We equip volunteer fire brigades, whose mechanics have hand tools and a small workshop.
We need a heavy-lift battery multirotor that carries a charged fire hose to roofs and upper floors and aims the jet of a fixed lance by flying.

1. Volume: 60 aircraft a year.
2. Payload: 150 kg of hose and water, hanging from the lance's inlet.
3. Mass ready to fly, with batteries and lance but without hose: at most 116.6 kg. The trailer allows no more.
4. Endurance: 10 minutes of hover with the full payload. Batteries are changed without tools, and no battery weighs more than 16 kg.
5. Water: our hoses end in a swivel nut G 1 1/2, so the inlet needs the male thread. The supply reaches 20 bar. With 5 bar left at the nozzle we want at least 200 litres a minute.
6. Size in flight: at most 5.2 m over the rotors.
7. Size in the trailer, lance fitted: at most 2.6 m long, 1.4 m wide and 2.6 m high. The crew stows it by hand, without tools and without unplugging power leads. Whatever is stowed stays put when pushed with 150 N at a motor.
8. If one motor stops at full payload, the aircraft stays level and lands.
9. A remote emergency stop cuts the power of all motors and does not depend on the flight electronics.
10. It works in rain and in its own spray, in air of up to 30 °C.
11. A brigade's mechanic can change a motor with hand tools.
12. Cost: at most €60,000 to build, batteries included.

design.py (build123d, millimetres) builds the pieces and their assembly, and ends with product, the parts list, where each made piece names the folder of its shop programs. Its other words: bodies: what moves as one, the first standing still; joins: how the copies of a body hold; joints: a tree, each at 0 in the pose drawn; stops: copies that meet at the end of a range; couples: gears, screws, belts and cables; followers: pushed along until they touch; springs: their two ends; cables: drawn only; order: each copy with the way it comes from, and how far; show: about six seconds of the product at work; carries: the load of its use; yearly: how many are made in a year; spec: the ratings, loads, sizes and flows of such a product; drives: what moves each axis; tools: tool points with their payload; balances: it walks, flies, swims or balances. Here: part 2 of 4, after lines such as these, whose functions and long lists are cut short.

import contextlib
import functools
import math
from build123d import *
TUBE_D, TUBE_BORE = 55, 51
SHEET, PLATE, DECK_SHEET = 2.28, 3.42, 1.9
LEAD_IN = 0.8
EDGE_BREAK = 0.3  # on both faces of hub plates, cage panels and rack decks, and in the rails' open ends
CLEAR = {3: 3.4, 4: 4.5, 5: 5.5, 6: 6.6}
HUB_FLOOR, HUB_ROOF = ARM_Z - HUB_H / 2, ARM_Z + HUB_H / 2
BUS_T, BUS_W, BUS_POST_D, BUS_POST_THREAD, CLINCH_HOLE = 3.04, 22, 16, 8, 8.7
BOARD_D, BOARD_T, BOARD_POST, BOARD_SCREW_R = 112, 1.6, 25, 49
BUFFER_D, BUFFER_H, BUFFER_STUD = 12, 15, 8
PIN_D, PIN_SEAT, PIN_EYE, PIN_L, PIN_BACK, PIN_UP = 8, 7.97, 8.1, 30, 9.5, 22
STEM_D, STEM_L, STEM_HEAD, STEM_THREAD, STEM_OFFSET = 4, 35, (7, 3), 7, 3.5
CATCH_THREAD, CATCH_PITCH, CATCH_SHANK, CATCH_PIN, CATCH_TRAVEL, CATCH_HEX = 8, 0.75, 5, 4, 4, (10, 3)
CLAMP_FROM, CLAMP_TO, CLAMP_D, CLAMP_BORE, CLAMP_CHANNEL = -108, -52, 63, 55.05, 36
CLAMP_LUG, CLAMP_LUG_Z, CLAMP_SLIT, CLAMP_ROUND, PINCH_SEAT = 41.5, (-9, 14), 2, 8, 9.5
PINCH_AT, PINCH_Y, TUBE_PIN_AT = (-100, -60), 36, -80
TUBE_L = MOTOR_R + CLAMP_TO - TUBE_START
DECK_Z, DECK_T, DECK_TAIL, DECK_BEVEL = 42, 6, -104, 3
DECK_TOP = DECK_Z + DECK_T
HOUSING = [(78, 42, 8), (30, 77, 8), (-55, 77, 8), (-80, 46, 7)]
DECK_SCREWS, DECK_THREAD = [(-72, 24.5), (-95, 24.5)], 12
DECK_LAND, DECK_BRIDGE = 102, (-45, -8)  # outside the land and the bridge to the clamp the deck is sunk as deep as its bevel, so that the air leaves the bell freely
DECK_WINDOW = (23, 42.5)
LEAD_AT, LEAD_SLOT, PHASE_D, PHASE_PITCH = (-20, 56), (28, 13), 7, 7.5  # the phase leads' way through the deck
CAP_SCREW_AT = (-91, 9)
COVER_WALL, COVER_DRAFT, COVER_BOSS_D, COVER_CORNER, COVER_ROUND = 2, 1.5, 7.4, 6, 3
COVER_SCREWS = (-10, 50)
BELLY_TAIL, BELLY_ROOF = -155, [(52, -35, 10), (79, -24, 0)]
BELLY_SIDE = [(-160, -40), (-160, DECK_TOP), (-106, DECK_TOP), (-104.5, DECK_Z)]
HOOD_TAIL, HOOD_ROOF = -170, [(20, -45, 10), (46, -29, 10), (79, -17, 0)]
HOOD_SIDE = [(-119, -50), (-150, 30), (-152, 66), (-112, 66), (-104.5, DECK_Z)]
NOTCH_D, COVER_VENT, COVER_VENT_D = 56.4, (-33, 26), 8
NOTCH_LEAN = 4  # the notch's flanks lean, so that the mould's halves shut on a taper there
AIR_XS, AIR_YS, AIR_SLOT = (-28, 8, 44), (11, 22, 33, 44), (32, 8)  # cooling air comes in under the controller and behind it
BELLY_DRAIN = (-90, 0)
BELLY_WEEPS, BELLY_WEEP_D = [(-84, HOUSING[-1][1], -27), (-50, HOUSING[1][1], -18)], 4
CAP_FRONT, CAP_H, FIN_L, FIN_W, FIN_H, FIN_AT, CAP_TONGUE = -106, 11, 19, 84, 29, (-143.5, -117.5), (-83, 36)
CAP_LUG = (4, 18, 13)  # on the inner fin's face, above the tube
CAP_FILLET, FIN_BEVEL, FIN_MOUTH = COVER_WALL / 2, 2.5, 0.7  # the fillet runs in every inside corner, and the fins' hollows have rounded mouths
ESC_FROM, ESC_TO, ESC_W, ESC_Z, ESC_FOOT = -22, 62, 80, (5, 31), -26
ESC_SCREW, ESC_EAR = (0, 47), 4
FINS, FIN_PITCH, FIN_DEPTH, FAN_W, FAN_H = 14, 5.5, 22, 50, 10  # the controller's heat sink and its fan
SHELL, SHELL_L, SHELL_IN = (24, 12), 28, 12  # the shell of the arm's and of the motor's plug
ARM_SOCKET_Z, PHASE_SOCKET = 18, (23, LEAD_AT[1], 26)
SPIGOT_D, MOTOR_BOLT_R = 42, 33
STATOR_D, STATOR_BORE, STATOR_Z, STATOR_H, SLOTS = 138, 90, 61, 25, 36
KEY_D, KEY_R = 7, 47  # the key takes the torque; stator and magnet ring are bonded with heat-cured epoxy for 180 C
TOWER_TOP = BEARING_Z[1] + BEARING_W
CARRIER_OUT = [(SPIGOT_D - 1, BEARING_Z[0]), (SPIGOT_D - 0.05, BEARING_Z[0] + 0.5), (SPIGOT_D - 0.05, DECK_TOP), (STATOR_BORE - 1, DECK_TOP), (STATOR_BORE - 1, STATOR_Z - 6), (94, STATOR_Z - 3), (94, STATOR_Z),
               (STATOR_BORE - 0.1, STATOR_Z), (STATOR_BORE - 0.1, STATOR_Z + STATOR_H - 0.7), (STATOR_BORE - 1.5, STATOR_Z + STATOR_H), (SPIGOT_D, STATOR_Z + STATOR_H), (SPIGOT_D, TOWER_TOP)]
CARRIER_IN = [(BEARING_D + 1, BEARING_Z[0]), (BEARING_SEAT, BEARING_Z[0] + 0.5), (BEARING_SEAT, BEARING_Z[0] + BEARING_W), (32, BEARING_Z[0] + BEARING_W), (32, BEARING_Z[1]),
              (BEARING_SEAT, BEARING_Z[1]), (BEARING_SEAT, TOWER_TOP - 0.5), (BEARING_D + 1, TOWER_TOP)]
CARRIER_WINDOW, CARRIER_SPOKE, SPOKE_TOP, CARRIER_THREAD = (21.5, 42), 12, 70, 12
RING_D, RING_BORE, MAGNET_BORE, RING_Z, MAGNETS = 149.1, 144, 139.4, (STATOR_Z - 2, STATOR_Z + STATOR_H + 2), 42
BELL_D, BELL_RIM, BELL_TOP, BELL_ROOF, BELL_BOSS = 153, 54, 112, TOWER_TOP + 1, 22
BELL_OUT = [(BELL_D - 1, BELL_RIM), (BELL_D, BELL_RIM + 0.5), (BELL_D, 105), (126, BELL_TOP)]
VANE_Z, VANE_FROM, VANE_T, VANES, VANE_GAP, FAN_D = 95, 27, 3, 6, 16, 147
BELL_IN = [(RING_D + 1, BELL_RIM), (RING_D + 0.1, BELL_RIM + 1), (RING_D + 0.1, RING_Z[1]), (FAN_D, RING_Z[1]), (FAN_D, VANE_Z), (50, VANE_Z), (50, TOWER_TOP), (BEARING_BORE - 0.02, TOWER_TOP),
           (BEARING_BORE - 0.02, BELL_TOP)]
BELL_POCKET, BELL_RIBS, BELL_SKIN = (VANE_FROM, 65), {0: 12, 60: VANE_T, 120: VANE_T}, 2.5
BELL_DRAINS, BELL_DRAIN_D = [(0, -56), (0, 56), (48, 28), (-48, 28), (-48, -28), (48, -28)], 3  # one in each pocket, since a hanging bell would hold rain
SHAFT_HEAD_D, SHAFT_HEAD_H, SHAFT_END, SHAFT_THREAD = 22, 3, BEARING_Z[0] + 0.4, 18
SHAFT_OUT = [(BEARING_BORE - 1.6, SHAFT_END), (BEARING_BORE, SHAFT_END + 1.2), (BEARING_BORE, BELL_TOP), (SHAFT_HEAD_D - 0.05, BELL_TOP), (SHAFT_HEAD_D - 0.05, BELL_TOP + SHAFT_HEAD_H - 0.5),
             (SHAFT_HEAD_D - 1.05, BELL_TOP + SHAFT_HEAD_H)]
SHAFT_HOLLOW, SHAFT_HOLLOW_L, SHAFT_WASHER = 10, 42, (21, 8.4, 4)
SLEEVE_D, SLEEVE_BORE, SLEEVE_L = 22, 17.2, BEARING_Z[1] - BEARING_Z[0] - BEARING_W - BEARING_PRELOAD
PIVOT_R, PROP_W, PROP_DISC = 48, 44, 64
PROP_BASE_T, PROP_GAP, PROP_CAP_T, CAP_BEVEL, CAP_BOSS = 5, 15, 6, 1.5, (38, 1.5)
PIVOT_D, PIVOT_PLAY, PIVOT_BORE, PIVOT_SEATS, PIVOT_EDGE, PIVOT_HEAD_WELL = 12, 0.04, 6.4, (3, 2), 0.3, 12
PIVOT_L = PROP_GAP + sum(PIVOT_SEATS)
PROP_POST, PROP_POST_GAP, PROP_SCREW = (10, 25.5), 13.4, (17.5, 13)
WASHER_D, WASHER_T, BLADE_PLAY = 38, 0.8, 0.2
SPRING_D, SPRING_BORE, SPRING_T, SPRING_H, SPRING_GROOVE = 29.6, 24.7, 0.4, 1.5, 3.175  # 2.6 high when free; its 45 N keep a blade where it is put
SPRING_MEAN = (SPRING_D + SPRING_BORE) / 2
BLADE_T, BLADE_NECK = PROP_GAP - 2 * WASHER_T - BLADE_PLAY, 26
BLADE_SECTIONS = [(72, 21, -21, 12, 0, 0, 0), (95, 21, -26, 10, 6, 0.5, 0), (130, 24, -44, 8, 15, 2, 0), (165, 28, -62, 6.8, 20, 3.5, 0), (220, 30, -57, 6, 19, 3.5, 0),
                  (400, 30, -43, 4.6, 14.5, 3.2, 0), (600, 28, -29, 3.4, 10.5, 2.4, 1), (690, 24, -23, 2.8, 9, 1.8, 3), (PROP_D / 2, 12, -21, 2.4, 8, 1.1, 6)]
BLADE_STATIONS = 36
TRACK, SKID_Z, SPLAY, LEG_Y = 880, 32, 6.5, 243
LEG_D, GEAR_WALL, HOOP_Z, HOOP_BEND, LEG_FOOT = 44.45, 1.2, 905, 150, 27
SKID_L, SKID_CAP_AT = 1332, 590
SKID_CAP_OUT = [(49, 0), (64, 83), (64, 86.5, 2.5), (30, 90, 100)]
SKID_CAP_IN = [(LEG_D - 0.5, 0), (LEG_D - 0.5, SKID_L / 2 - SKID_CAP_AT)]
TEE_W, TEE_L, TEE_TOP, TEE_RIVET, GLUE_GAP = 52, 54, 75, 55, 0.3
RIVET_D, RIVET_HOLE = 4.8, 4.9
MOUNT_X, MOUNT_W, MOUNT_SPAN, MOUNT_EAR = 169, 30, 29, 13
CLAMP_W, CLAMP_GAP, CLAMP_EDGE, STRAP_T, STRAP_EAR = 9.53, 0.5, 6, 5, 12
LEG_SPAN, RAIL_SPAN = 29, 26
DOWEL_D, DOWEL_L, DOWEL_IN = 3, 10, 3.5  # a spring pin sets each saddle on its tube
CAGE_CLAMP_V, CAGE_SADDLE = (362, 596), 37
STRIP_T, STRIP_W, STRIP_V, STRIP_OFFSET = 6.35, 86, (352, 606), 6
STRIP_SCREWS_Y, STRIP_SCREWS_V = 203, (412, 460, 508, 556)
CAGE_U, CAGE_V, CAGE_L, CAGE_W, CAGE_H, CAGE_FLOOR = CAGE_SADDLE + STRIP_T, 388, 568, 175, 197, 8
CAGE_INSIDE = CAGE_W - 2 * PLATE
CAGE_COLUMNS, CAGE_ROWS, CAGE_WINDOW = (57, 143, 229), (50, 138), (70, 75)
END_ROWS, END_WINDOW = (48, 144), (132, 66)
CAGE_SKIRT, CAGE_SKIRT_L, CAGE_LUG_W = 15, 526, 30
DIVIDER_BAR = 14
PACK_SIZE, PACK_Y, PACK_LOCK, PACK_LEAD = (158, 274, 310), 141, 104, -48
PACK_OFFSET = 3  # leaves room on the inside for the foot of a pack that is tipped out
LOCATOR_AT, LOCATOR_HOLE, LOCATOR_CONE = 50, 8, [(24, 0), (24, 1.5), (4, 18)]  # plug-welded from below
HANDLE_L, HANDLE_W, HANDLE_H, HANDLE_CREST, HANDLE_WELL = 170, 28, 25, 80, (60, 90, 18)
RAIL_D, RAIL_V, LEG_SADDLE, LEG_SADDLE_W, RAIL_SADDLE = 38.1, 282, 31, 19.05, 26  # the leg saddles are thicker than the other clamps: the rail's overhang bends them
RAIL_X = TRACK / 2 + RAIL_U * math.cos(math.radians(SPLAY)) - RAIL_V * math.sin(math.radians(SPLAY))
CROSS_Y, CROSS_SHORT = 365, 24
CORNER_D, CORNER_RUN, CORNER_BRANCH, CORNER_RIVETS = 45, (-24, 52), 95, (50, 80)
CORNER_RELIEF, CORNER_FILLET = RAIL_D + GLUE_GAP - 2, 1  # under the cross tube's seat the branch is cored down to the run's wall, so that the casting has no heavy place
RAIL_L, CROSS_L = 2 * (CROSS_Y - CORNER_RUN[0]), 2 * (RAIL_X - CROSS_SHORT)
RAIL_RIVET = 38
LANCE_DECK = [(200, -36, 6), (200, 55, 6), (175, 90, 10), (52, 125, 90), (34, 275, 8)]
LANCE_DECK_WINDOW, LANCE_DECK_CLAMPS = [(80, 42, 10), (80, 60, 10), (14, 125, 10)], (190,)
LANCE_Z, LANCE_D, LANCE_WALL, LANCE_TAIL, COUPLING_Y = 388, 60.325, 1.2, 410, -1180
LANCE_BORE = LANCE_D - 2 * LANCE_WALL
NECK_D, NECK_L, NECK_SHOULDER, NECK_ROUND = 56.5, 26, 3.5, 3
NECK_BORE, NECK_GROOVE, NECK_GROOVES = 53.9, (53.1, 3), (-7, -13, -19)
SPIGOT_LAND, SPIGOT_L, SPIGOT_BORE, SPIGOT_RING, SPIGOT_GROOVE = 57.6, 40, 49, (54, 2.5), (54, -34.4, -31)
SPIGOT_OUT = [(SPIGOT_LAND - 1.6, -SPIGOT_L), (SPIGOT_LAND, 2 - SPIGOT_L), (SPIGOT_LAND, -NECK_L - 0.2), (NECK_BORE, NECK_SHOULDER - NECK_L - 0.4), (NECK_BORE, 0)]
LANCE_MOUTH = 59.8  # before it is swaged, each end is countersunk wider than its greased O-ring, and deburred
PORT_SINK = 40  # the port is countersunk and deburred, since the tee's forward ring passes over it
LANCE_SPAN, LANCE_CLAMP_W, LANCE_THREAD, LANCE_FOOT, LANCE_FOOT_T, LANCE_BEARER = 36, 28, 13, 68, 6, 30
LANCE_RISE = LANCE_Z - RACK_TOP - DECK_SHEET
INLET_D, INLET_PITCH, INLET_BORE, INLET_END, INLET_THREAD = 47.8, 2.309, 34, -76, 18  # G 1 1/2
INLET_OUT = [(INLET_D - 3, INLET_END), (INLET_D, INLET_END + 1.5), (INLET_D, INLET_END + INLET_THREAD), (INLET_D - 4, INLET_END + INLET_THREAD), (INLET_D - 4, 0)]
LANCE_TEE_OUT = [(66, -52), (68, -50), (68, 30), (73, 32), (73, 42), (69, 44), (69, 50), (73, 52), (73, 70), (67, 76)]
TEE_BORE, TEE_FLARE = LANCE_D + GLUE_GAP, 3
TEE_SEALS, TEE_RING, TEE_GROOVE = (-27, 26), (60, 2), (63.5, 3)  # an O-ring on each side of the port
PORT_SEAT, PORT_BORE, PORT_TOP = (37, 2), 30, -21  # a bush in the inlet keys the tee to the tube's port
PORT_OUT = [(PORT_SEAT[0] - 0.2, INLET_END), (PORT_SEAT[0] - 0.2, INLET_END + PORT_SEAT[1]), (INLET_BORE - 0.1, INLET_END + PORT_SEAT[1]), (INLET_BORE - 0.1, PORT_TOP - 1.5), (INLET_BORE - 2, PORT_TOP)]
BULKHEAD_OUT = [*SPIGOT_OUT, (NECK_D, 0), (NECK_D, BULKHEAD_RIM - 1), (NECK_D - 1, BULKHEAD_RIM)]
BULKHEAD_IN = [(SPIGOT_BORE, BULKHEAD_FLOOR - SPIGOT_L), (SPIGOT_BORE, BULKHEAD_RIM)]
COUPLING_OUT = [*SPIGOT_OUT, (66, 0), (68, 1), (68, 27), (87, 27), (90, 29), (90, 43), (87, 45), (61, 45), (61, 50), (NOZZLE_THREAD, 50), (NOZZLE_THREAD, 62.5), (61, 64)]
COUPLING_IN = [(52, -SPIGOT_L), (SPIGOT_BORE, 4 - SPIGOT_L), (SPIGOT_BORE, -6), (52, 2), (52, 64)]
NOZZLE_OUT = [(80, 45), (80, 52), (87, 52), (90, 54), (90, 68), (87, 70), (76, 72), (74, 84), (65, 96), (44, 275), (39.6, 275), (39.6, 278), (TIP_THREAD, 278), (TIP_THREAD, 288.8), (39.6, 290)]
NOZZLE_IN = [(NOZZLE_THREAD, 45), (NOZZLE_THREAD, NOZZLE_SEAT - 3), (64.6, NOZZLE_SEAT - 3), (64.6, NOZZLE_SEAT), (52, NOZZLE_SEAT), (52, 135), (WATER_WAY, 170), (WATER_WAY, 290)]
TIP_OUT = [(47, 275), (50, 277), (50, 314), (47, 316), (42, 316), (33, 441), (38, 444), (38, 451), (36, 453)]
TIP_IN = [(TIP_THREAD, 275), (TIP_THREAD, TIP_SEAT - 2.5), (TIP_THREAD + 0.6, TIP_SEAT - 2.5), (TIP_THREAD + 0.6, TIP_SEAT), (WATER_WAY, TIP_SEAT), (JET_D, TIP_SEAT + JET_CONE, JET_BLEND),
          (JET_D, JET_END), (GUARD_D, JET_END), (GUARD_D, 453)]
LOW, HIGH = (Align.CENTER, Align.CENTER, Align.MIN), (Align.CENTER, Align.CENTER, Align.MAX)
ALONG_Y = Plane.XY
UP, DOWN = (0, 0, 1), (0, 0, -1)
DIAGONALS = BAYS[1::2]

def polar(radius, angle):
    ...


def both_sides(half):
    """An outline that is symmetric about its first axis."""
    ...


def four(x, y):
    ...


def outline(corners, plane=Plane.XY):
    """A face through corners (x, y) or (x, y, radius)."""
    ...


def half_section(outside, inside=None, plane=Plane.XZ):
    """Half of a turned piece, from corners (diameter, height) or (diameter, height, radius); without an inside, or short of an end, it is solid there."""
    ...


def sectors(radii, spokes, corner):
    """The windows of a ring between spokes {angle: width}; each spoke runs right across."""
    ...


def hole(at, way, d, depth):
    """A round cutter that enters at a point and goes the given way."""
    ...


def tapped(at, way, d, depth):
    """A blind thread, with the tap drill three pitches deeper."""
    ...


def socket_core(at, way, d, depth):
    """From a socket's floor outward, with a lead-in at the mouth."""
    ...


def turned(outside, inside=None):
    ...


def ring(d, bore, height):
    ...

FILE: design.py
def make_arm_tube():
    with BuildPart() as tube:
        add(ring(TUBE_D, TUBE_BORE, TUBE_L))
        add(hole((0, 0, TUBE_L + TUBE_PIN_AT - CLAMP_TO), (1, 0, 0), 4.2, TUBE_D), mode=Mode.SUBTRACT)  # drilled when the motor is levelled
    return tube.part


# ================================================================ Drive unit
def motor_clamp_blank():
    low, high = CLAMP_LUG_Z
    half, channel, floor = CLAMP_D / 2, CLAMP_CHANNEL / 2, CLAMP_D / 2 + 0.5
    section = [(-half, 0), (-half, DECK_Z, 1), (-channel, DECK_Z), (-channel, floor, CLAMP_ROUND), (channel, floor, CLAMP_ROUND), (channel, DECK_Z), (half, DECK_Z, 1),
               (half, high, CLAMP_ROUND), (CLAMP_LUG, high, 1), (CLAMP_LUG, low, 1), (0, low)]
    with BuildPart() as clamp:
        with BuildSketch(Plane.YZ.offset(CLAMP_FROM)) as profile:
            add(outline(section))
            Circle(half)
            fillet(profile.vertices().sort_by_distance((half, low, 0))[0], CLAMP_ROUND)
            Circle(CLAMP_BORE / 2, mode=Mode.SUBTRACT)
        extrude(amount=CLAMP_TO - CLAMP_FROM)
    return clamp.part


def make_motor_clamp():
    low, high = CLAMP_LUG_Z
    with BuildPart() as clamp:
        add(motor_clamp_blank())
        chamfer(clamp.edges().filter_by(GeomType.CIRCLE).filter_by(lambda edge: edge.is_closed), LEAD_IN)
        with Locations((CLAMP_FROM, 0, 0)):
            Box(CLAMP_TO - CLAMP_FROM, CLAMP_LUG, CLAMP_SLIT, align=(Align.MIN, Align.MIN, Align.CENTER), mode=Mode.SUBTRACT)
        for x in PINCH_AT:
            add([hole((x, PINCH_Y, low), DOWN, PINCH_SEAT, CLAMP_ROUND), hole((x, PINCH_Y, low), UP, CLEAR[5], -low), hole((x, PINCH_Y, 0), UP, 5, high + CLAMP_ROUND)], mode=Mode.SUBTRACT)
        add([tapped((x, y, DECK_Z), DOWN, 5, DECK_THREAD) for x, y in both_sides(DECK_SCREWS)], mode=Mode.SUBTRACT)
        add(hole((TUBE_PIN_AT, 0, 0), (0, -1, 0), 4, CLAMP_D), mode=Mode.SUBTRACT)
    return clamp.part


def housing_plan(tail, corner):
    return outline(both_sides(HOUSING + [(tail, HOUSING[-1][1], corner)]))


MOTOR_BOLTS = [polar(MOTOR_BOLT_R, a) for a in DIAGONALS]


def deck_land():
    """Where the deck keeps its whole thickness: under the carrier, and on to the clamp and the phase leads' slot."""
    (back, front), edge = DECK_BRIDGE, BELL_D
    with BuildSketch() as land:
        add(outline([(-edge, -edge), (back, -edge), (back, 0), (front, 0), (front, edge), (-edge, edge)]))
        Circle(DECK_LAND / 2)
        fillet(land.vertices().filter_by(lambda v: abs(math.hypot(v.X, v.Y) - DECK_LAND / 2) < 0.01 and v.X < 0), 7)
    return land.sketch


def make_motor_deck():
    with BuildPart() as deck:
        extrude(Plane.XY.offset(DECK_Z) * housing_plan(DECK_TAIL, 4), DECK_T)
        chamfer(deck.edges().group_by(Axis.Z)[-1], DECK_BEVEL)
        with BuildSketch(Plane.XY.offset(DECK_Z)):
            Circle(SPIGOT_D / 2)
            add(sectors(DECK_WINDOW, {45: CARRIER_SPOKE, 135: CARRIER_SPOKE}, 6))
            with Locations(LEAD_AT):
                SlotOverall(*LEAD_SLOT, rotation=90)
            for places, d in ((MOTOR_BOLTS, CLEAR[6]), (both_sides(DECK_SCREWS), CLEAR[5]), (both_sides([ESC_SCREW]), 4), (both_sides([CAP_SCREW_AT]), 3)):
                with Locations(places):
                    Circle(d / 2)
        extrude(amount=DECK_T, mode=Mode.SUBTRACT)
        with BuildSketch(Plane.XY.offset(DECK_TOP)):
            Circle(BELL_D)
            add(deck_land(), mode=Mode.SUBTRACT)
        extrude(amount=-DECK_BEVEL, mode=Mode.SUBTRACT)
    return deck.part


def make_lead_grommet():
    """Foam, stretched over the motor's plug."""
    with BuildPart() as grommet:
        with BuildSketch():
            SlotOverall(LEAD_SLOT[0] + 0.8, LEAD_SLOT[1] + 0.8, rotation=90)
            SlotCenterToCenter(2 * PHASE_PITCH, PHASE_D, rotation=90, mode=Mode.SUBTRACT)
        extrude(amount=DECK_T)
    return grommet.part


def carrier_windows():
    return sectors(CARRIER_WINDOW, {45: CARRIER_SPOKE, 135: CARRIER_SPOKE}, 6)


def make_stator_carrier():
    with BuildPart() as carrier:
        revolve(half_section(CARRIER_OUT, CARRIER_IN), Axis.Z)
        extrude(carrier_windows(), TOWER_TOP, mode=Mode.SUBTRACT)
        with Locations((0, 0, SPOKE_TOP)):
            add(ring(2 * CARRIER_WINDOW[1], 2 * CARRIER_WINDOW[0], STATOR_H), mode=Mode.SUBTRACT)
        add([tapped((x, y, DECK_TOP), (0, 0, 1), 6, CARRIER_THREAD) for x, y in MOTOR_BOLTS], mode=Mode.SUBTRACT)
        add(hole((*polar(KEY_R, 45), STATOR_Z), (0, 0, 1), KEY_D, STATOR_H), mode=Mode.SUBTRACT)
    return carrier.part


PROP_SCREWS, PIVOTS = four(*PROP_SCREW), [(-PIVOT_R, 0), (PIVOT_R, 0)]


def bell_pockets():
    return sectors(BELL_POCKET, BELL_RIBS, 7)


def bell_fan():
    """The room round the vanes, and round the boss that alone touches the bearing."""
    with BuildSketch() as room:
        Circle(FAN_D / 2)
        with PolarLocations(VANE_FROM, VANES):
            Rectangle(FAN_D, VANE_T, align=(Align.MIN, Align.CENTER), mode=Mode.SUBTRACT)
        fillet(room.vertices().filter_by(lambda v: math.hypot(v.X, v.Y) > FAN_D / 2 - 1), 7)
        with Locations(PIVOTS):
            Rectangle(VANE_GAP, 2 * VANE_T)
        Circle(BELL_BOSS / 2, mode=Mode.SUBTRACT)
    return room.sketch


def make_motor_bell():
    with BuildPart() as bell:
        revolve(half_section(BELL_OUT, BELL_IN), Axis.Z)
        extrude(bell_fan(), BELL_ROOF, mode=Mode.SUBTRACT, dir=UP)
        extrude(bell_pockets(), BELL_TOP - BELL_SKIN, mode=Mode.SUBTRACT, dir=(0, 0, 1))
        add([hole((x, y, BELL_ROOF), (0, 0, 1), 6, BELL_TOP - BELL_ROOF) for x, y in PROP_SCREWS + PIVOTS], mode=Mode.SUBTRACT)
        add([hole((x, y, BELL_TOP), DOWN, BELL_DRAIN_D, BELL_SKIN) for x, y in BELL_DRAINS], mode=Mode.SUBTRACT)
    return bell.part


def make_motor_shaft():
    with BuildPart() as shaft:
        revolve(half_section(SHAFT_OUT), Axis.Z)
        add([tapped((0, 0, SHAFT_END), (0, 0, 1), 8, SHAFT_THREAD), hole((0, 0, BELL_TOP + SHAFT_HEAD_H), (0, 0, -1), SHAFT_HOLLOW, SHAFT_HOLLOW_L)], mode=Mode.SUBTRACT)
    return shaft.part


def make_bearing_sleeve():
    return ring(SLEEVE_D, SLEEVE_BORE, SLEEVE_L)


def make_propeller_base():
    with BuildPart() as base:
        with BuildSketch() as plan:
            SlotCenterToCenter(2 * PIVOT_R, PROP_W)
            Circle(PROP_DISC / 2)
            fillet(plan.vertices().filter_by(lambda v: abs(v.X) < PROP_DISC / 2 and abs(abs(v.Y) - PROP_W / 2) < 0.01), 8)
        extrude(amount=PROP_BASE_T)
        with BuildSketch(Plane.XY.offset(PROP_BASE_T)):  # the posts carry the cap and stop the blades
            with GridLocations(sum(PROP_POST), (PROP_W + PROP_POST_GAP) / 2, 2, 2):
                RectangleRounded(PROP_POST[1] - PROP_POST[0], (PROP_W - PROP_POST_GAP) / 2, 2)
        extrude(amount=PROP_GAP)
        Cylinder(SHAFT_HEAD_D / 2, SHAFT_HEAD_H + 0.3, align=LOW, mode=Mode.SUBTRACT)
        with Locations(PROP_SCREWS + PIVOTS):
            Hole(CLEAR[6] / 2)
        add([hole((x, y, PROP_BASE_T), DOWN, PIVOT_D, PIVOT_SEATS[0]) for x, y in PIVOTS], mode=Mode.SUBTRACT)
    return base.part


def make_propeller_cap():
    with BuildPart() as cap:
        with BuildSketch():
            SlotCenterToCenter(2 * PIVOT_R, PROP_W)
        extrude(amount=PROP_CAP_T)
        chamfer(cap.edges().group_by(Axis.Z)[-1], CAP_BEVEL)
        with Locations((0, 0, PROP_CAP_T)):
            with Locations(PIVOTS):
                add(ring(CAP_BOSS[0], PIVOT_HEAD_WELL, CAP_BOSS[1]))
                Hole(CLEAR[6] / 2)
            with Locations(PROP_SCREWS):
                CounterSinkHole(CLEAR[6] / 2, 6 * 1.12, counter_sink_angle=90)
        with Locations(PIVOTS):
            add(ring(SPRING_MEAN + SPRING_GROOVE, SPRING_MEAN - SPRING_GROOVE, SPRING_H - BLADE_PLAY), mode=Mode.SUBTRACT)
            Cylinder(PIVOT_D / 2, PIVOT_SEATS[1], align=LOW, mode=Mode.SUBTRACT)
    return cap.part


def make_blade_pivot():
    with BuildPart() as bush:
        Cylinder((PIVOT_D - PIVOT_PLAY) / 2, PIVOT_L, align=LOW)
        chamfer(bush.edges().filter_by(GeomType.CIRCLE), PIVOT_EDGE)
        Hole(PIVOT_BORE / 2)
    return bush.part


def make_blade_washer():
    return ring(WASHER_D, PIVOT_D + 0.3, WASHER_T)


def blade_edges(section, hand):
    """Upper and lower surface of one section, from the leading to the trailing edge."""
    radius, lead, trail, thick, pitch, camber, droop = section
    shares = [(1 - math.cos(math.pi * k / 8)) / 2 for k in range(9)]
    fullness = [0, 0.25, 0.42, 0.5, 0.47, 0.35, 0.22, 0.13, 0]

    def point(share, lift):
        y = lead + (trail - lead) * share
        return radius - PIVOT_R, hand * y, y * math.tan(math.radians(pitch)) + camber * (4 * share * (1 - share) - 0.7) + lift * thick - droop

    return [Edge.make_spline([Vector(point(s, side * f)) for s, f in zip(shares, fullness)], parameters=list(range(9))) for side in (1, -1)]


def between(a, b, share):
    return [u + (v - u) * share for u, v in zip(a, b)]


def blade_stations():
    """The sections at even steps along the blade."""
    rows = BLADE_SECTIONS
    for _ in range(3):
        rows = [rows[0], *(between(a, b, share) for a, b in zip(rows, rows[1:]) for share in (0.25, 0.75)), rows[-1]]
    for k in range(BLADE_STATIONS):
        radius = between(rows[0], rows[-1], k / (BLADE_STATIONS - 1))[0]
        a, b = next(pair for pair in zip(rows, rows[1:]) if pair[1][0] >= radius)
        yield between(a, b, (radius - a[0]) / (b[0] - a[0]))


def blade_root():
    with BuildPart() as root:
        with BuildSketch():
            Circle(PROP_W / 2)
            Rectangle(BLADE_NECK, PROP_W, align=(Align.MIN, Align.CENTER))
            Circle((PIVOT_D + 0.2) / 2, mode=Mode.SUBTRACT)
        extrude(amount=BLADE_T / 2, both=True, taper=1)
    return root.part


def blade(hand):
    with BuildPart() as piece:
        add(Solid.make_loft([Wire(blade_edges(section, hand)) for section in blade_stations()]))
        add(blade_root())
    return piece.part


def make_anticlockwise_blade():
    return blade(1)


def make_clockwise_blade():
    return blade(-1)


def cover_body(tail, roof, inset):
    """A cover's outside, or the room `inset` within it."""
    with BuildSketch(Plane.XY.offset(DECK_Z)) as plan:
        add(housing_plan(tail, COVER_CORNER))
        if inset:
            offset(amount=-inset)
    half = roof + [(120, roof[-1][1], 0), (120, 120, 0)]
    with BuildSketch(Plane.YZ) as section:
        add(outline(half + [(-y, z, r) for y, z, r in reversed(half)]))
        if inset:
            offset(amount=-inset, kind=Kind.INTERSECTION)
    with BuildPart() as body:
        extrude(plan.sketch, 92, dir=DOWN, taper=COVER_DRAFT)
        extrude(section.sketch, 200, both=True, mode=Mode.INTERSECT)
        walls = body.faces().filter_by(lambda face: abs(face.normal_at().Z) < 0.1).edges()
        fillet([edge for edge in body.faces().filter_by(lambda face: face.normal_at().Z < -0.5).edges() if edge in walls], COVER_ROUND - inset)
        extrude(plan.sketch, 30, dir=UP, taper=-COVER_DRAFT)
    return body.part


def cover_side(side):
    """What a cover keeps, seen from the side."""
    return outline(side + [(100, DECK_Z), (100, side[0][1])], Plane.XZ)

def motor_cover(tail, roof, side):
    floor = roof[0][1]
    with BuildPart() as cover:
        add(cover_body(tail, roof, 0))
        add(cover_body(tail, roof, COVER_WALL), mode=Mode.SUBTRACT)
        extrude(cover_side(side), 100, both=True, mode=Mode.INTERSECT)
        with Locations([(x, 0, floor + 1) for x in COVER_SCREWS]):
            Cone(COVER_BOSS_D / 2 + 0.3, COVER_BOSS_D / 2, ESC_FOOT - floor - 1, align=LOW)
        with Locations([(x, 0, floor) for x in COVER_SCREWS]):
            Cone(CLEAR[3] / 2, CLEAR[3] / 2 + 0.2, ESC_FOOT - floor, align=LOW, mode=Mode.SUBTRACT)
    return cover.part


def tube_notch(play):
    """The way for the arm's tube in the belly's end wall, seen along the arm."""
    radius, top = NOTCH_D / 2 - play, DECK_TOP + 10
    y, z = polar(radius, -NOTCH_LEAN)
    mouth = y + (top - z) * math.tan(math.radians(NOTCH_LEAN))
    with BuildSketch(Plane.YZ.offset(BELLY_TAIL - 5)) as notch:
        with BuildLine():
            ThreePointArc((-y, z), (0, -radius), (y, z))
            Polyline((y, z), (mouth, top), (-mouth, top), (-y, z))
        make_face()
    return notch.sketch


def belly_moulding():
    with BuildPart() as cover:
        add(motor_cover(BELLY_TAIL, BELLY_ROOF, BELLY_SIDE))
        extrude(tube_notch(0), 12, mode=Mode.SUBTRACT)
        with BuildSketch(Plane.XY.offset(BELLY_ROOF[0][1])):
            with Locations(both_sides([(x, y) for x in AIR_XS for y in AIR_YS])):
                SlotOverall(*AIR_SLOT)
            with Locations(BELLY_DRAIN):
                Circle(4 / 2)
        extrude(amount=COVER_WALL, mode=Mode.SUBTRACT)
    return cover.part


def make_belly_cover():
    with BuildPart() as cover:
        add(belly_moulding())
        add(hole((COVER_VENT[0], -HOUSING[1][1], COVER_VENT[1]), (0, 1, 0), COVER_VENT_D, 5), mode=Mode.SUBTRACT)
        add([hole((x, s * y, z), (0, -s, 0), BELLY_WEEP_D, 5) for x, y, z in BELLY_WEEPS for s in (-1, 1)], mode=Mode.SUBTRACT)
    return cover.part


def make_rain_hood():
    """Shut against rain above; the motor draws its air in at the open tail, past the controller and its fan."""
    return motor_cover(HOOD_TAIL, HOOD_ROOF, HOOD_SIDE)


def clamp_cap_body(inset):
    with BuildPart() as body:
        with BuildSketch(Plane.XY.offset(DECK_TOP)):
            with Locations(((BELLY_TAIL + CAP_FRONT) / 2, 0)):
                RectangleRounded(CAP_FRONT - BELLY_TAIL - 2 * inset, 2 * (HOUSING[-1][1] - inset), COVER_CORNER - inset)
        extrude(amount=CAP_H - inset, taper=COVER_DRAFT)
        if inset:
            fillet(body.edges().group_by(Axis.Z)[-1], CAP_FILLET)
        with BuildSketch(Plane.XY.offset(DECK_TOP + CAP_H - inset)):
            with Locations([(x, 0) for x in FIN_AT]):
                RectangleRounded(FIN_L - 2 * inset, FIN_W - 2 * inset, 3.5 - inset)
        extrude(amount=FIN_H - CAP_H, taper=COVER_DRAFT)
        shoulder = body.faces().filter_by(Plane.XY).sort_by(Axis.Z)[1]
        fillet(shoulder.inner_wires().edges(), FIN_MOUTH if inset else CAP_FILLET)
        if inset:
            fillet(body.edges().group_by(Axis.Z)[-1], CAP_FILLET)
        else:
            chamfer(body.edges().group_by(Axis.Z)[-1], FIN_BEVEL)
    return body.part


def clamp_cap_apron():
    """Closes the belly's notch above the tube."""
    lean = 0.4
    with BuildPart() as apron:
        wedge = [(BELLY_TAIL, DECK_TOP), (BELLY_TAIL + COVER_WALL, DECK_TOP), (BELLY_TAIL + COVER_WALL - lean, 12), (BELLY_TAIL + lean, 12)]
        extrude(outline(wedge, Plane.XZ), NOTCH_D, both=True)
        extrude(tube_notch(0.3), 12, mode=Mode.INTERSECT)
        add(hole((BELLY_TAIL - 5, 0, 0), (1, 0, 0), NOTCH_D, 12), mode=Mode.SUBTRACT)
    return apron.part


def make_clamp_cap():
    with BuildPart() as cap:
        add(clamp_cap_body(0))
        with BuildSketch(Plane.XY.offset(DECK_TOP + CAP_H)):
            with Locations((FIN_AT[0] - FIN_L / 2 + 0.5, 0)):
                RectangleRounded(*CAP_LUG[:2], 1)
        extrude(amount=CAP_LUG[2], taper=COVER_DRAFT)
        add(clamp_cap_body(COVER_WALL), mode=Mode.SUBTRACT)
        with BuildSketch(Plane.XY.offset(DECK_TOP)):
            add(outline(both_sides([(CAP_FRONT - 1, CAP_TONGUE[1] / 2), (CAP_TONGUE[0], CAP_TONGUE[1] / 2, 4)])))
            with Locations(both_sides([CAP_SCREW_AT])):
                Circle(CLEAR[3] / 2, mode=Mode.SUBTRACT)
        extrude(amount=COVER_WALL)
        tongue = cap.edges().filter_by(Axis.Y).filter_by_position(Axis.Z, DECK_TOP + 1, DECK_TOP + COVER_WALL + 1)
        fillet(tongue.sort_by(Axis.X)[0], CAP_FILLET)
        add(clamp_cap_apron())
    return cap.part


# ================================================================ Landing gear
HOOP_LEG = (HOOP_Z - SKID_Z) / math.cos(math.radians(SPLAY))
HOOP_CORNER = TRACK / 2 - HOOP_LEG * math.sin(math.radians(SPLAY))
HOOP_START = (TRACK / 2 - LEG_FOOT * math.sin(math.radians(SPLAY)), 0, SKID_Z + LEG_FOOT * math.cos(math.radians(SPLAY)))
SIDES = [Rot(0, 0, turn) * Pos(TRACK / 2, 0, SKID_Z) * Rot(0, -SPLAY, 0) for turn in (0, 180)]
HOOP_RIVETS = [(side * Pos(LEG_D / 2, 0, TEE_RIVET)).position for side in SIDES]
INWARD = [(side * Pos(-1, 0, 0)).position - side.position for side in SIDES]
RACK_CLAMP_V = (RAIL_V - RAIL_SPAN, RAIL_V + RAIL_SPAN)
HOOP_DOWELS = [((side * Pos(s * LEG_D / 2, 0, v)).position, inward * s) for side, inward in zip(SIDES, INWARD) for s, heights in ((1, CAGE_CLAMP_V), (-1, RACK_CLAMP_V)) for v in heights]


def make_leg_hoop():
    x, _, z = HOOP_START
    with BuildPart() as hoop:
        with BuildLine() as path:
            FilletPolyline((x, 0, z), (HOOP_CORNER, 0, HOOP_Z), (-HOOP_CORNER, 0, HOOP_Z), (-x, 0, z), radius=HOOP_BEND)
        with BuildSketch(Plane(HOOP_START, z_dir=Vector(HOOP_CORNER - x, 0, HOOP_Z - z))):
            Circle(LEG_D / 2)
            Circle(LEG_D / 2 - GEAR_WALL, mode=Mode.SUBTRACT)
        sweep(path=path.wire())
        add([hole(at - way, way, RIVET_HOLE, 6) for at, way in zip(HOOP_RIVETS, INWARD)] + [hole(at - way, way, DOWEL_D, 6) for at, way in HOOP_DOWELS], mode=Mode.SUBTRACT)
    return hoop.part


def riveted_tube(d, wall, length, rivets, side, dowels=()):
    """A tube along y, with rivet holes in the wall that faces `side`, and holes (y, side) for the saddles' pins."""
    with BuildPart() as tube:
        with BuildSketch(Plane.XZ):
            Circle(d / 2)
            Circle(d / 2 - wall, mode=Mode.SUBTRACT)
        extrude(amount=length / 2, both=True)
        add([hole((0, s * y, 0), side, RIVET_HOLE, d) for y in rivets for s in (-1, 1)] + [hole((0, s * y, 0), out, DOWEL_D, d) for y, out in dowels for s in (-1, 1)], mode=Mode.SUBTRACT)
    return tube.part


def make_skid():
    return riveted_tube(LEG_D, GEAR_WALL, SKID_L, [LEG_Y], (1, 0, 0))


def skid_tee_cores(stock=0):
    """The sockets as bored."""
    d, core = LEG_D + GLUE_GAP - 2 * stock, hole if stock else socket_core
    return [core((0, -TEE_L / 2, 0), (0, 1, 0), d, TEE_L), core((0, 0, LEG_FOOT), UP, d, TEE_TOP - LEG_FOOT)]


def skid_tee_casting(stock=0):
    with BuildPart() as tee:
        with BuildSketch(Plane.XZ):
            Circle(TEE_W / 2)
            add(outline([(TEE_W / 2, 0), (TEE_W / 2, TEE_W / 2, 3), (-TEE_W / 2, TEE_W / 2, 3), (-TEE_W / 2, 0)]))
        extrude(amount=TEE_L / 2, both=True)
        Cylinder(TEE_W / 2 - 0.1, TEE_TOP, align=LOW)
        add(skid_tee_cores(stock), mode=Mode.SUBTRACT)
    return tee.part


def make_skid_tee():
    with BuildPart() as tee:
        add(skid_tee_casting())
        add([hole((0, 0, v), (1, 0, 0), RIVET_HOLE, TEE_W) for v in (0, TEE_RIVET)], mode=Mode.SUBTRACT)
    return tee.part


def make_skid_cap():
    return turned(SKID_CAP_OUT, SKID_CAP_IN)


def clamp_blank(d, span, width, height, strap=False):
    """Half of a tube clamp, round z and on the +y side: a block of that height, or a strap with ears of that height."""
    with BuildPart() as clamp:
        with BuildSketch() as section:
            Rectangle(2 * (span + CLAMP_EDGE), height, align=(Align.CENTER, Align.MIN))
            if strap:
                Circle(d / 2 + STRAP_T)
            if strap and width > CLAMP_W:
                fillet(section.vertices().filter_by(lambda v: abs(v.Y - height) < 0.01 and abs(v.X) < span + 1), 7)
            split(bisect_by=Plane.XZ.offset(-CLAMP_GAP), keep=Keep.BOTTOM)
            Circle(d / 2, mode=Mode.SUBTRACT)
        extrude(amount=width / 2, both=True)
    return clamp.part


def half_clamp(d, span, width, bore, height, strap=False, pinned=False):
    with BuildPart() as clamp:
        add(clamp_blank(d, span, width, height, strap))
        add([hole((s * span, 0, 0), (0, 1, 0), bore, height) for s in (-1, 1)], mode=Mode.SUBTRACT)
        if pinned:
            add(hole((0, 0, 0), (0, 1, 0), DOWEL_D, height), mode=Mode.SUBTRACT)
        if strap and width > CLAMP_W:  # spot faces
            add([hole((s * span, height, 0), (0, 1, 0), bore + 4, d) for s in (-1, 1)], mode=Mode.SUBTRACT)
    return clamp.part


MOUNT_H = HUB_FLOOR - SHEET - HOOP_Z


def make_hoop_saddle():
    return half_clamp(LEG_D, MOUNT_SPAN, MOUNT_W, CLEAR[6], MOUNT_H)


def make_hoop_cap():
    return half_clamp(LEG_D, MOUNT_SPAN, MOUNT_W, CLEAR[6], MOUNT_EAR, strap=True)


def make_leg_strap():
    return half_clamp(LEG_D, LEG_SPAN, CLAMP_W, CLEAR[5], STRAP_EAR, strap=True)


def make_leg_saddle():
    return half_clamp(LEG_D, LEG_SPAN, LEG_SADDLE_W, CLEAR[5], LEG_SADDLE, pinned=True)


def make_cage_saddle():
    return half_clamp(LEG_D, LEG_SPAN, CLAMP_W, CLEAR[5], CAGE_SADDLE, pinned=True)


def make_rail_saddle():
    return half_clamp(RAIL_D, RAIL_SPAN, CLAMP_W, CLEAR[5], RAIL_SADDLE, pinned=True)


def make_tapped_saddle():
    return half_clamp(RAIL_D, RAIL_SPAN, CLAMP_W, 5, RAIL_SADDLE)


# ================================================================ Battery cages
STRIP_HOLES = {5: [(s * LEG_SPAN, v) for v in CAGE_CLAMP_V for s in (-1, 1)], 4: [(STRIP_SCREWS_Y - LEG_Y, v) for v in STRIP_SCREWS_V]}


def make_cage_strip():
    with BuildPart() as strip:
        with BuildSketch():
            with Locations((-STRIP_OFFSET, sum(STRIP_V) / 2)):
                RectangleRounded(STRIP_W, STRIP_V[1] - STRIP_V[0], 5)
            with Locations((0, sum(STRIP_V) / 2)):
                RectangleRounded(44, 200, 15, mode=Mode.SUBTRACT)
            for d, places in STRIP_HOLES.items():
                with Locations(places):
                    Circle(d / 2, mode=Mode.SUBTRACT)
        extrude(amount=STRIP_T)
    return strip.part


def cage_panel(length, columns, rows, window, corner, skirt=0):
    with BuildPart() as panel:
        with BuildSketch():
            RectangleRounded(length, CAGE_H, 1, align=(Align.CENTER, Align.MIN))
            if skirt:
                RectangleRounded(skirt, 2 * CAGE_SKIRT, 1)
            with Locations([(x, v) for x in columns for v in rows]):
                RectangleRounded(*window, corner, mode=Mode.SUBTRACT)
        extrude(amount=PLATE)
    return panel.part


def make_cage_outer_wall():
    return cage_panel(CAGE_L, [s * x for x in CAGE_COLUMNS for s in (-1, 1)], CAGE_ROWS, CAGE_WINDOW, 5, CAGE_SKIRT_L)


CAGE_HOLES = [(s * STRIP_SCREWS_Y, v - CAGE_V) for s in (-1, 1) for v in STRIP_SCREWS_V]


def make_cage_inner_wall():
    with BuildPart() as wall:
        add(cage_panel(CAGE_L, [s * x for x in CAGE_COLUMNS[:2] for s in (-1, 1)], CAGE_ROWS, CAGE_WINDOW, 5))
        with Locations([(x, v, PLATE) for x, v in CAGE_HOLES]):
            CounterSinkHole(CLEAR[4] / 2, 4 * 1.12, counter_sink_angle=90)
    return wall.part


def make_cage_end():
    return cage_panel(CAGE_INSIDE, [0], END_ROWS, END_WINDOW, 14, CAGE_LUG_W)


DIVIDER_H = CAGE_H - CAGE_FLOOR - PLATE
PACK_SCREWS = both_sides([(PACK_OFFSET, PACK_Y + PACK_LOCK)])
LOCATORS = [(x + s * LOCATOR_AT, y) for x, y in PACK_SCREWS for s in (-1, 1)]
LOCATOR_OUT = [(LOCATOR_HOLE - 0.3, -3), (LOCATOR_HOLE - 0.3, 0), *LOCATOR_CONE]


def make_cage_divider():
    with BuildPart() as divider:
        with BuildSketch():
            Rectangle(CAGE_INSIDE, DIVIDER_H)
            RectangleRounded(CAGE_INSIDE - 2 * DIVIDER_BAR, DIVIDER_H - 2 * DIVIDER_BAR, 20, mode=Mode.SUBTRACT)
        extrude(amount=SHEET)
    return divider.part


def make_pack_locator():
    return turned(LOCATOR_OUT)


def make_cage_floor():
    with BuildPart() as floor:
        with BuildSketch():
            Rectangle(CAGE_INSIDE, CAGE_L - 2 * PLATE)
            with Locations([(0, s * y) for y in (62, 172) for s in (-1, 1)]):
                RectangleRounded(CAGE_INSIDE - 26, 98, 12, mode=Mode.SUBTRACT)
            for places, d in ((PACK_SCREWS, CLEAR[6]), (LOCATORS, LOCATOR_HOLE)):
                with Locations(places):
                    Circle(d / 2, mode=Mode.SUBTRACT)
        extrude(amount=PLATE)
    return floor.part


# ================================================================ Payload rack
CROSS_RIVETS = [RAIL_X - x for x in CORNER_RIVETS]
RAIL_DOWELS = [(LEG_Y + s * LEG_SPAN, -INWARD[0]) for s in (-1, 1)]
CROSS_DOWELS = [(y, UP) for y in LANCE_DECK_CLAMPS]


def make_rail():
    with BuildPart() as rail:
        add(riveted_tube(RAIL_D, GEAR_WALL, RAIL_L, [CROSS_Y - RAIL_RIVET], DOWN, RAIL_DOWELS))
        chamfer(rail.faces().filter_by(Plane.XZ).edges().group_by(SortBy.RADIUS)[0], EDGE_BREAK)
    return rail.part


def make_cross_tube():
    return riveted_tube(RAIL_D, GEAR_WALL, CROSS_L, CROSS_RIVETS, UP, CROSS_DOWELS)


def corner_relief(hand):
    with BuildPart() as relief:
        add(hole((0, 0, 0), (-hand, 0, 0), CORNER_RELIEF, CORNER_BRANCH))
        add(hole((0, -CORNER_D, 0), (0, 1, 0), CORNER_D, 2 * CORNER_D), mode=Mode.SUBTRACT)
        fillet(relief.faces().sort_by_distance((0, 0, 0))[0].edges(), CORNER_FILLET)
    return relief.part


def corner_cores(hand, stock=0):
    """The rail goes in along y; the cross tube comes from -x, or from +x in the other hand."""
    (start, end), d, core = CORNER_RUN, RAIL_D + GLUE_GAP - 2 * stock, hole if stock else socket_core
    return [core((0, start, 0), (0, 1, 0), d, end - start), core((-hand * CROSS_SHORT, 0, 0), (-hand, 0, 0), d, CORNER_BRANCH - CROSS_SHORT) + corner_relief(hand)]


def corner_casting(hand, stock=0):
    start, end = CORNER_RUN
    with BuildPart() as tee:
        add([hole((0, start, 0), (0, 1, 0), CORNER_D, end - start), hole((0, 0, 0), (-hand, 0, 0), CORNER_D - 0.2, CORNER_BRANCH)])
        add(corner_cores(hand, stock), mode=Mode.SUBTRACT)
    return tee.part


def corner_tee(hand):
    with BuildPart() as tee:
        add(corner_casting(hand))
        add([hole((-hand * x, 0, 0), UP, RIVET_HOLE, CORNER_D) for x in CORNER_RIVETS] + [hole((0, RAIL_RIVET, 0), DOWN, RIVET_HOLE, CORNER_D)], mode=Mode.SUBTRACT)
    return tee.part


def make_left_corner():
    return corner_tee(1)


def make_right_corner():
    return corner_tee(-1)


def rack_deck(half, window, clamps):
    def mirrored(points):
        return points + [(-x, y, r) for x, y, r in reversed(points)]

    with BuildPart() as deck:
        with BuildSketch():
            add(outline(mirrored(half)))
            add(outline(mirrored(window)), mode=Mode.SUBTRACT)
            with Locations([p for x in clamps for p in four(x, RAIL_SPAN)]):
                Circle(CLEAR[5] / 2, mode=Mode.SUBTRACT)
        extrude(amount=DECK_SHEET)
    return deck.part


def make_lance_deck():
    return rack_deck(LANCE_DECK, LANCE_DECK_WINDOW, LANCE_DECK_CLAMPS + (LANCE_BEARER,))


# ================================================================ Lance
def make_lance_saddle():
    width = 2 * (LANCE_SPAN + CLAMP_EDGE)
    with BuildPart() as saddle:
        with BuildSketch():
            RectangleRounded(width, LANCE_FOOT, 5)
            with Locations(four(LANCE_BEARER, RAIL_SPAN)):
                Circle(CLEAR[5] / 2, mode=Mode.SUBTRACT)
        extrude(amount=LANCE_FOOT_T)
        Box(width, LANCE_CLAMP_W, LANCE_RISE - CLAMP_GAP, align=LOW)
        add(hole((0, -LANCE_FOOT, LANCE_RISE), (0, 1, 0), LANCE_D, 2 * LANCE_FOOT), mode=Mode.SUBTRACT)
        add([tapped((s * LANCE_SPAN, 0, LANCE_RISE - CLAMP_GAP), DOWN, 5, LANCE_THREAD) for s in (-1, 1)], mode=Mode.SUBTRACT)
    return saddle.part


def make_lance_cap():
    return half_clamp(LANCE_D, LANCE_SPAN, LANCE_CLAMP_W, CLEAR[5], STRAP_EAR, strap=True)


BULKHEAD, COUPLING = Pos(0, LANCE_TAIL, 0) * Rot(-90, 0, 0), Pos(0, COUPLING_Y, 0) * Rot(90, 0, 0)


def lance_tube(outside, inside):
    """With both ends of this section, which runs from the plain tube to its end."""
    def whole(end):
        return [(d, COUPLING_Y - z, *r) for d, z, *r in end[::-1]] + [(d, LANCE_TAIL + z, *r) for d, z, *r in end]

    with BuildPart() as tube:
        revolve(half_section(whole(outside), whole(inside), ALONG_Y), Axis.Y)
        with Locations(Plane((0, 0, -LANCE_D / 2), z_dir=DOWN)):
            CounterSinkHole(INLET_BORE / 2, PORT_SINK / 2, LANCE_D / 2, counter_sink_angle=90)
    return tube.part


def lance_blank():
    """Before its ends are swaged."""
    return lance_tube([(LANCE_D, 0)], [(LANCE_BORE, (LANCE_BORE - LANCE_MOUTH) / 2), (LANCE_MOUTH, 0)])


def make_lance_tube():
    groove_d, groove_w = NECK_GROOVE
    ribs = [corner for z in NECK_GROOVES[::-1] for corner in ((NECK_BORE, z), (groove_d, z), (groove_d, z + groove_w), (NECK_BORE, z + groove_w))]
    return lance_tube([(LANCE_D, -NECK_L, NECK_ROUND), (NECK_D, NECK_SHOULDER - NECK_L, NECK_ROUND), (NECK_D, 0)], [(LANCE_BORE, -NECK_L - 0.4), SPIGOT_OUT[-2], *ribs, SPIGOT_OUT[-1]])


def lance_tee_body():
    with BuildPart() as body:
        revolve(half_section(LANCE_TEE_OUT, plane=ALONG_Y), Axis.Y)
        revolve(half_section(INLET_OUT), Axis.Z)
    return body.part


TEE_START, TEE_END = LANCE_TEE_OUT[0][1], LANCE_TEE_OUT[-1][1]
LANCE_TEE_IN = [(TEE_BORE + 2, TEE_START), (TEE_BORE, TEE_START + 2), (TEE_BORE, TEE_END - TEE_FLARE), (TEE_BORE + 2, TEE_END)]


def make_lance_tee():
    with BuildPart() as tee:
        add(lance_tee_body())
        revolve(half_section(LANCE_TEE_IN, plane=ALONG_Y), Axis.Y, mode=Mode.SUBTRACT)
        add([hole((0, y - TEE_GROOVE[1] / 2, 0), (0, 1, 0), *TEE_GROOVE) for y in TEE_SEALS], mode=Mode.SUBTRACT)
        add([hole((0, 0, 0), DOWN, INLET_BORE, -INLET_END), hole((0, 0, INLET_END), UP, *PORT_SEAT)], mode=Mode.SUBTRACT)
    return tee.part


def make_port_bush():
    return turned(PORT_OUT, [(PORT_BORE, INLET_END), (PORT_BORE, PORT_TOP)])


def lance_fitting(outside, inside):
    """Turned, with the spigot's grooves for the O-ring and for the swaged tube."""
    ring_d, ring_from, ring_to = SPIGOT_GROOVE
    with BuildPart() as fitting:
        revolve(half_section(outside, inside), Axis.Z)
        with Locations((0, 0, ring_from)):
            add(ring(LANCE_D, ring_d, ring_to - ring_from), mode=Mode.SUBTRACT)
        with Locations([(0, 0, z) for z in NECK_GROOVES]):
            add(ring(LANCE_D, *NECK_GROOVE), mode=Mode.SUBTRACT)
    return fitting.part


def make_bulkhead():
    return lance_fitting(BULKHEAD_OUT, BULKHEAD_IN)


def make_nozzle_coupling():
    return lance_fitting(COUPLING_OUT, COUPLING_IN)


def make_nozzle():
    return turned(NOZZLE_OUT, NOZZLE_IN)


def make_nozzle_tip():
    return turned(TIP_OUT, TIP_IN)


# ================================================================ Bought parts
BUTTON_HEADS = {3: (5.7, 1.65, 2), 4: (7.6, 2.2, 2.5), 5: (9.5, 2.75, 3), 6: (10.5, 3.3, 4), 8: (14, 4.4, 5)}
CAP_HEADS = {4: (7, 3), 5: (8.5, 4), 6: (10, 5)}
LOCK_NUTS = {3: (5.5, 2.4, 5.2, 4), 6: (10, 5.2, 9, 7)}


def screw(outside, key):
    with BuildPart() as piece:
        revolve(half_section(outside), Axis.Z)
        with BuildSketch(Plane.XY.offset(outside[-1][1])):
            RegularPolygon(key / 2, 6, major_radius=False)
        extrude(amount=-0.5 * key, mode=Mode.SUBTRACT)
    return piece.part


def make_button_screw(d, length):  # ISO 7380
    head, high, key = BUTTON_HEADS[d]
    return screw([(d, -length), (d, 0), (head, 0), (head, 0.15 * high), (0.8 * head, 0.65 * high), (1.25 * key, high)], key)


def make_cap_screw(d, length):  # ISO 4762
    head, key = CAP_HEADS[d]
    return screw([(d, -length), (d, 0), (head, 0), (head, d)], key)


def make_countersunk_screw(d, length):  # ISO 10642
    return screw([(d, -length), (d, -0.62 * d), (2.24 * d, 0)], BUTTON_HEADS[d][2])


def make_latch_screw():  # ISO 7379
    head, high = STEM_HEAD
    return screw([(3, -STEM_THREAD), (3, -1.5), (2.2, -1.5), (2.2, 0), (STEM_D, 0), (STEM_D, STEM_L), (head, STEM_L), (head, STEM_L + high - 0.3), (head - 0.6, STEM_L + high)], 2)


def make_catch_screw():
    with BuildPart() as body:
        add(hexagon(*CATCH_HEX))
        Cylinder(CATCH_THREAD / 2, CATCH_SHANK, align=HIGH)
        Hole(CATCH_PIN / 2 + 0.03)
    return body.part


def make_catch_plunger():
    tip, knob = -CATCH_SHANK - CATCH_TRAVEL, CATCH_HEX[1]
    return turned([(CATCH_PIN - 0.8, tip), (CATCH_PIN, tip + 0.4), (CATCH_PIN, knob), (11, knob), (11, knob + 4), (16, knob + 6), (16, knob + 8), (13, knob + 9)])


def make_spring_pin(d, length):  # ISO 8752
    lead, bore = 0.2 * d, 0.6 * d
    with BuildPart() as pin:
        add(turned([(d - 0.6, 0), (d, lead), (d, length - lead), (d - 0.6, length)], [(bore, 0), (bore, length)]))
        Box(0.4, d, length, align=(Align.CENTER, Align.MIN, Align.MIN), mode=Mode.SUBTRACT)
    return pin.part


def make_pack_screw():
    return turned([(2, -14), (6, -11.5), (6, 0), (12, 0), (12, 10), (24, 10), (24, 15)])


def make_rivet(grip):
    return turned([(5.2, -grip - RIVET_D), (7, -grip - 2.4), (RIVET_D, -grip - 0.5), (RIVET_D, 0), (10, 0), (10, 0.7), (4, 2)])


def make_fold_pin():
    return turned([(PIN_D - 1, -PIN_L / 2), (PIN_D, 1 - PIN_L / 2), (PIN_D, PIN_L / 2 - 1), (PIN_D - 1, PIN_L / 2)])


def make_blade_spring():
    swing = (SPRING_H - SPRING_T) / 2

    def wave(d):
        return Edge.make_spline([(*polar(d / 2, a), swing * (1 + math.cos(math.radians(3 * a)))) for a in range(0, 360, 10)], periodic=True)

    with BuildPart() as spring:
        extrude(Face.make_surface_from_curves(wave(SPRING_BORE), wave(SPRING_D)), amount=SPRING_T, dir=UP)
    return spring.part


def make_o_ring(bore, cord):
    with BuildPart() as seal:
        Torus((bore + cord) / 2, cord / 2)
    return seal.part


def hexagon(flats, height):
    with BuildPart() as piece:
        with BuildSketch():
            RegularPolygon(flats / 2, 6, major_radius=False)
        extrude(amount=height)
    return piece.part


def make_panel_nut(d, flats, height):
    with BuildPart() as nut:
        add(hexagon(flats, height))
        Hole(d / 2)
    return nut.part


def make_lock_nut(d):  # ISO 10511
    flats, metal, crown, height = LOCK_NUTS[d]
    with BuildPart() as nut:
        add(hexagon(flats, metal))
        Cylinder(crown / 2, height, align=LOW)
        Hole(d / 2)
    return nut.part


def make_clinch_nut():
    return turned([(CLINCH_HOLE, -0.9), (CLINCH_HOLE, 0), (11, 0), (11, 4)], [(6, -0.9), (6, 4)])


def make_insulator(height):
    with BuildPart() as insulator:
        Cylinder(BUS_POST_D / 2, height, align=LOW)
        add([hole((0, 0, 0), UP, 4, BUS_POST_THREAD), hole((0, 0, height), DOWN, 4, BUS_POST_THREAD)], mode=Mode.SUBTRACT)
    return insulator.part


def make_standoff():
    with BuildPart() as standoff:
        add(hexagon(5.5, BOARD_POST))
        add([hole((0, 0, 0), (0, 0, 1), 3, 8), hole((0, 0, BOARD_POST), (0, 0, -1), 3, 8)], mode=Mode.SUBTRACT)
    return standoff.part


def make_buffer():
    waist = [(BUFFER_D, 0), (BUFFER_D, 2), (BUFFER_D - 4, BUFFER_H / 2), (BUFFER_D, BUFFER_H - 2), (BUFFER_D, BUFFER_H)]
    return turned([(3, -BUFFER_STUD), (3, 0), *waist, (3, BUFFER_H), (3, BUFFER_H + BUFFER_STUD)])


def make_stator():
    coil = (STATOR_BORE / 2 + 6, STATOR_D / 2 - 3)
    with BuildPart() as stator:
        with BuildSketch(Plane.XY.offset(STATOR_Z)):
            Circle(STATOR_D / 2)
            Circle(coil[1] - 0.5, mode=Mode.SUBTRACT)
            with PolarLocations(STATOR_D / 2, SLOTS, 180 / SLOTS):
                Rectangle(10, 2, mode=Mode.SUBTRACT)
            Circle(coil[0] + 0.5)
            Circle(STATOR_BORE / 2, mode=Mode.SUBTRACT)
            with Locations(polar(KEY_R, 45)):
                Circle(KEY_D / 2 - 0.1)
        extrude(amount=STATOR_H)
        with PolarLocations(sum(coil) / 2, SLOTS), Locations((0, 0, STATOR_Z + STATOR_H / 2)):  # the air passes between the wound teeth
            Box(coil[1] - coil[0], 7.4, STATOR_H + 12)
    return stator.part


def make_magnet_ring():
    with BuildPart() as rotor:
        with BuildSketch(Plane.XY.offset(RING_Z[0])):
            Circle(RING_D / 2)
            Circle(RING_BORE / 2, mode=Mode.SUBTRACT)
            with PolarLocations(MAGNET_BORE / 2, MAGNETS):
                Rectangle(3, 8.5, align=(Align.MIN, Align.CENTER))
        extrude(amount=RING_Z[1] - RING_Z[0])
    return rotor.part


def make_lead_plug():
    """From its mouth on z = 0 back to its leads; a groove off the middle keys it."""
    with BuildPart() as plug:
        with BuildSketch():
            SlotOverall(*SHELL)
            with Locations((3.5, SHELL[1] / 2)):
                Rectangle(2, 3, mode=Mode.SUBTRACT)
        extrude(amount=SHELL_L)
    return plug.part


ARM_SOCKET = Plane((ESC_FROM + SHELL_IN, 0, ARM_SOCKET_Z), x_dir=(0, 1, 0), z_dir=(-1, 0, 0)).location
MOTOR_SOCKET = Plane(Vector(PHASE_SOCKET) + (0, 0, SHELL_IN), x_dir=(0, 1, 0), z_dir=DOWN).location

def make_speed_controller():
    (low, high), middle, plug = ESC_Z, (ESC_FROM + ESC_TO) / 2, make_lead_plug()
    with BuildPart() as esc:
        with BuildSketch(Plane.XY.offset(low)):
            with Locations((middle, 0)):
                RectangleRounded(ESC_TO - ESC_FROM, ESC_W, 8)
        extrude(amount=high - low)
        with Locations((middle, 0, low)), GridLocations(0, FIN_PITCH, 1, FINS):
            Box(ESC_TO - ESC_FROM - 10, 1.2, FIN_DEPTH, align=HIGH)
        with BuildSketch(Plane.XY.offset(low - FIN_DEPTH)):
            with Locations((middle, 0)):
                RectangleRounded(FAN_W, FAN_W, 4)
                Circle(FAN_W / 2 - 1.5, mode=Mode.SUBTRACT)
                Circle(FAN_W / 4)
        extrude(amount=-FAN_H)
        with Locations(PHASE_SOCKET):
            Box(SHELL[1] + 4, 2 * (PHASE_SOCKET[1] - ESC_W / 2) + 1, SHELL_IN + 2, align=LOW)
        add([ARM_SOCKET * plug, MOTOR_SOCKET * plug], mode=Mode.SUBTRACT)
        for s in (-1, 1):  # ears that seat on the deck and take the heat there
            with Locations((ESC_SCREW[0], s * (ESC_W / 2 - 2), high)):
                Box(28, 4, DECK_Z - high, align=LOW)
            with Locations((ESC_SCREW[0], s * (ESC_SCREW[1] - 1), DECK_Z)):
                Box(28, 14, ESC_EAR, align=HIGH)
            add(hole((ESC_SCREW[0], s * ESC_SCREW[1], DECK_Z), (0, 0, -1), CLEAR[4], ESC_EAR), mode=Mode.SUBTRACT)
        add([hole((x, 0, low), (0, 0, -1), 8, low - ESC_FOOT) for x in COVER_SCREWS])
        add([hole((x, 0, ESC_FOOT), (0, 0, 1), 3, 10) for x in COVER_SCREWS], mode=Mode.SUBTRACT)
    return esc.part


def make_pack():
    half, crest, top, inside = HANDLE_L / 2, HANDLE_CREST / 2, PACK_SIZE[2], HANDLE_H - 9
    arch = [(half, 0), (crest, HANDLE_H, 14), (-crest, HANDLE_H, 14), (-half, 0), (24 - half, 0), (6 - crest, inside, 8), (crest - 6, inside, 8), (half - 24, 0)]
    seat = turned([(d + 0.3, z) for d, z in LOCATOR_CONE] + [(LOCATOR_CONE[-1][0], LOCATOR_CONE[-1][1] + 1)])
    with BuildPart() as pack:
        Box(*PACK_SIZE, align=LOW)
        fillet(pack.edges(), 3)
        with BuildSketch(Plane.XY.offset(top)):  # room for the fingers
            RectangleRounded(*HANDLE_WELL[:2], 10)
        extrude(amount=-HANDLE_WELL[2], mode=Mode.SUBTRACT)
        extrude(outline(arch, Plane((0, 0, top), x_dir=(0, 1, 0), z_dir=(1, 0, 0))), HANDLE_W / 2, both=True)
        with Locations((PACK_LEAD, 0, top)):
            Cone(16, 14, 12, align=LOW)
        add([hole((0, s * PACK_LOCK, 0), UP, 6, 12) for s in (-1, 1)], mode=Mode.SUBTRACT)
        with Locations(four(LOCATOR_AT, PACK_LOCK)):
            add(seat, mode=Mode.SUBTRACT)
    return pack.part
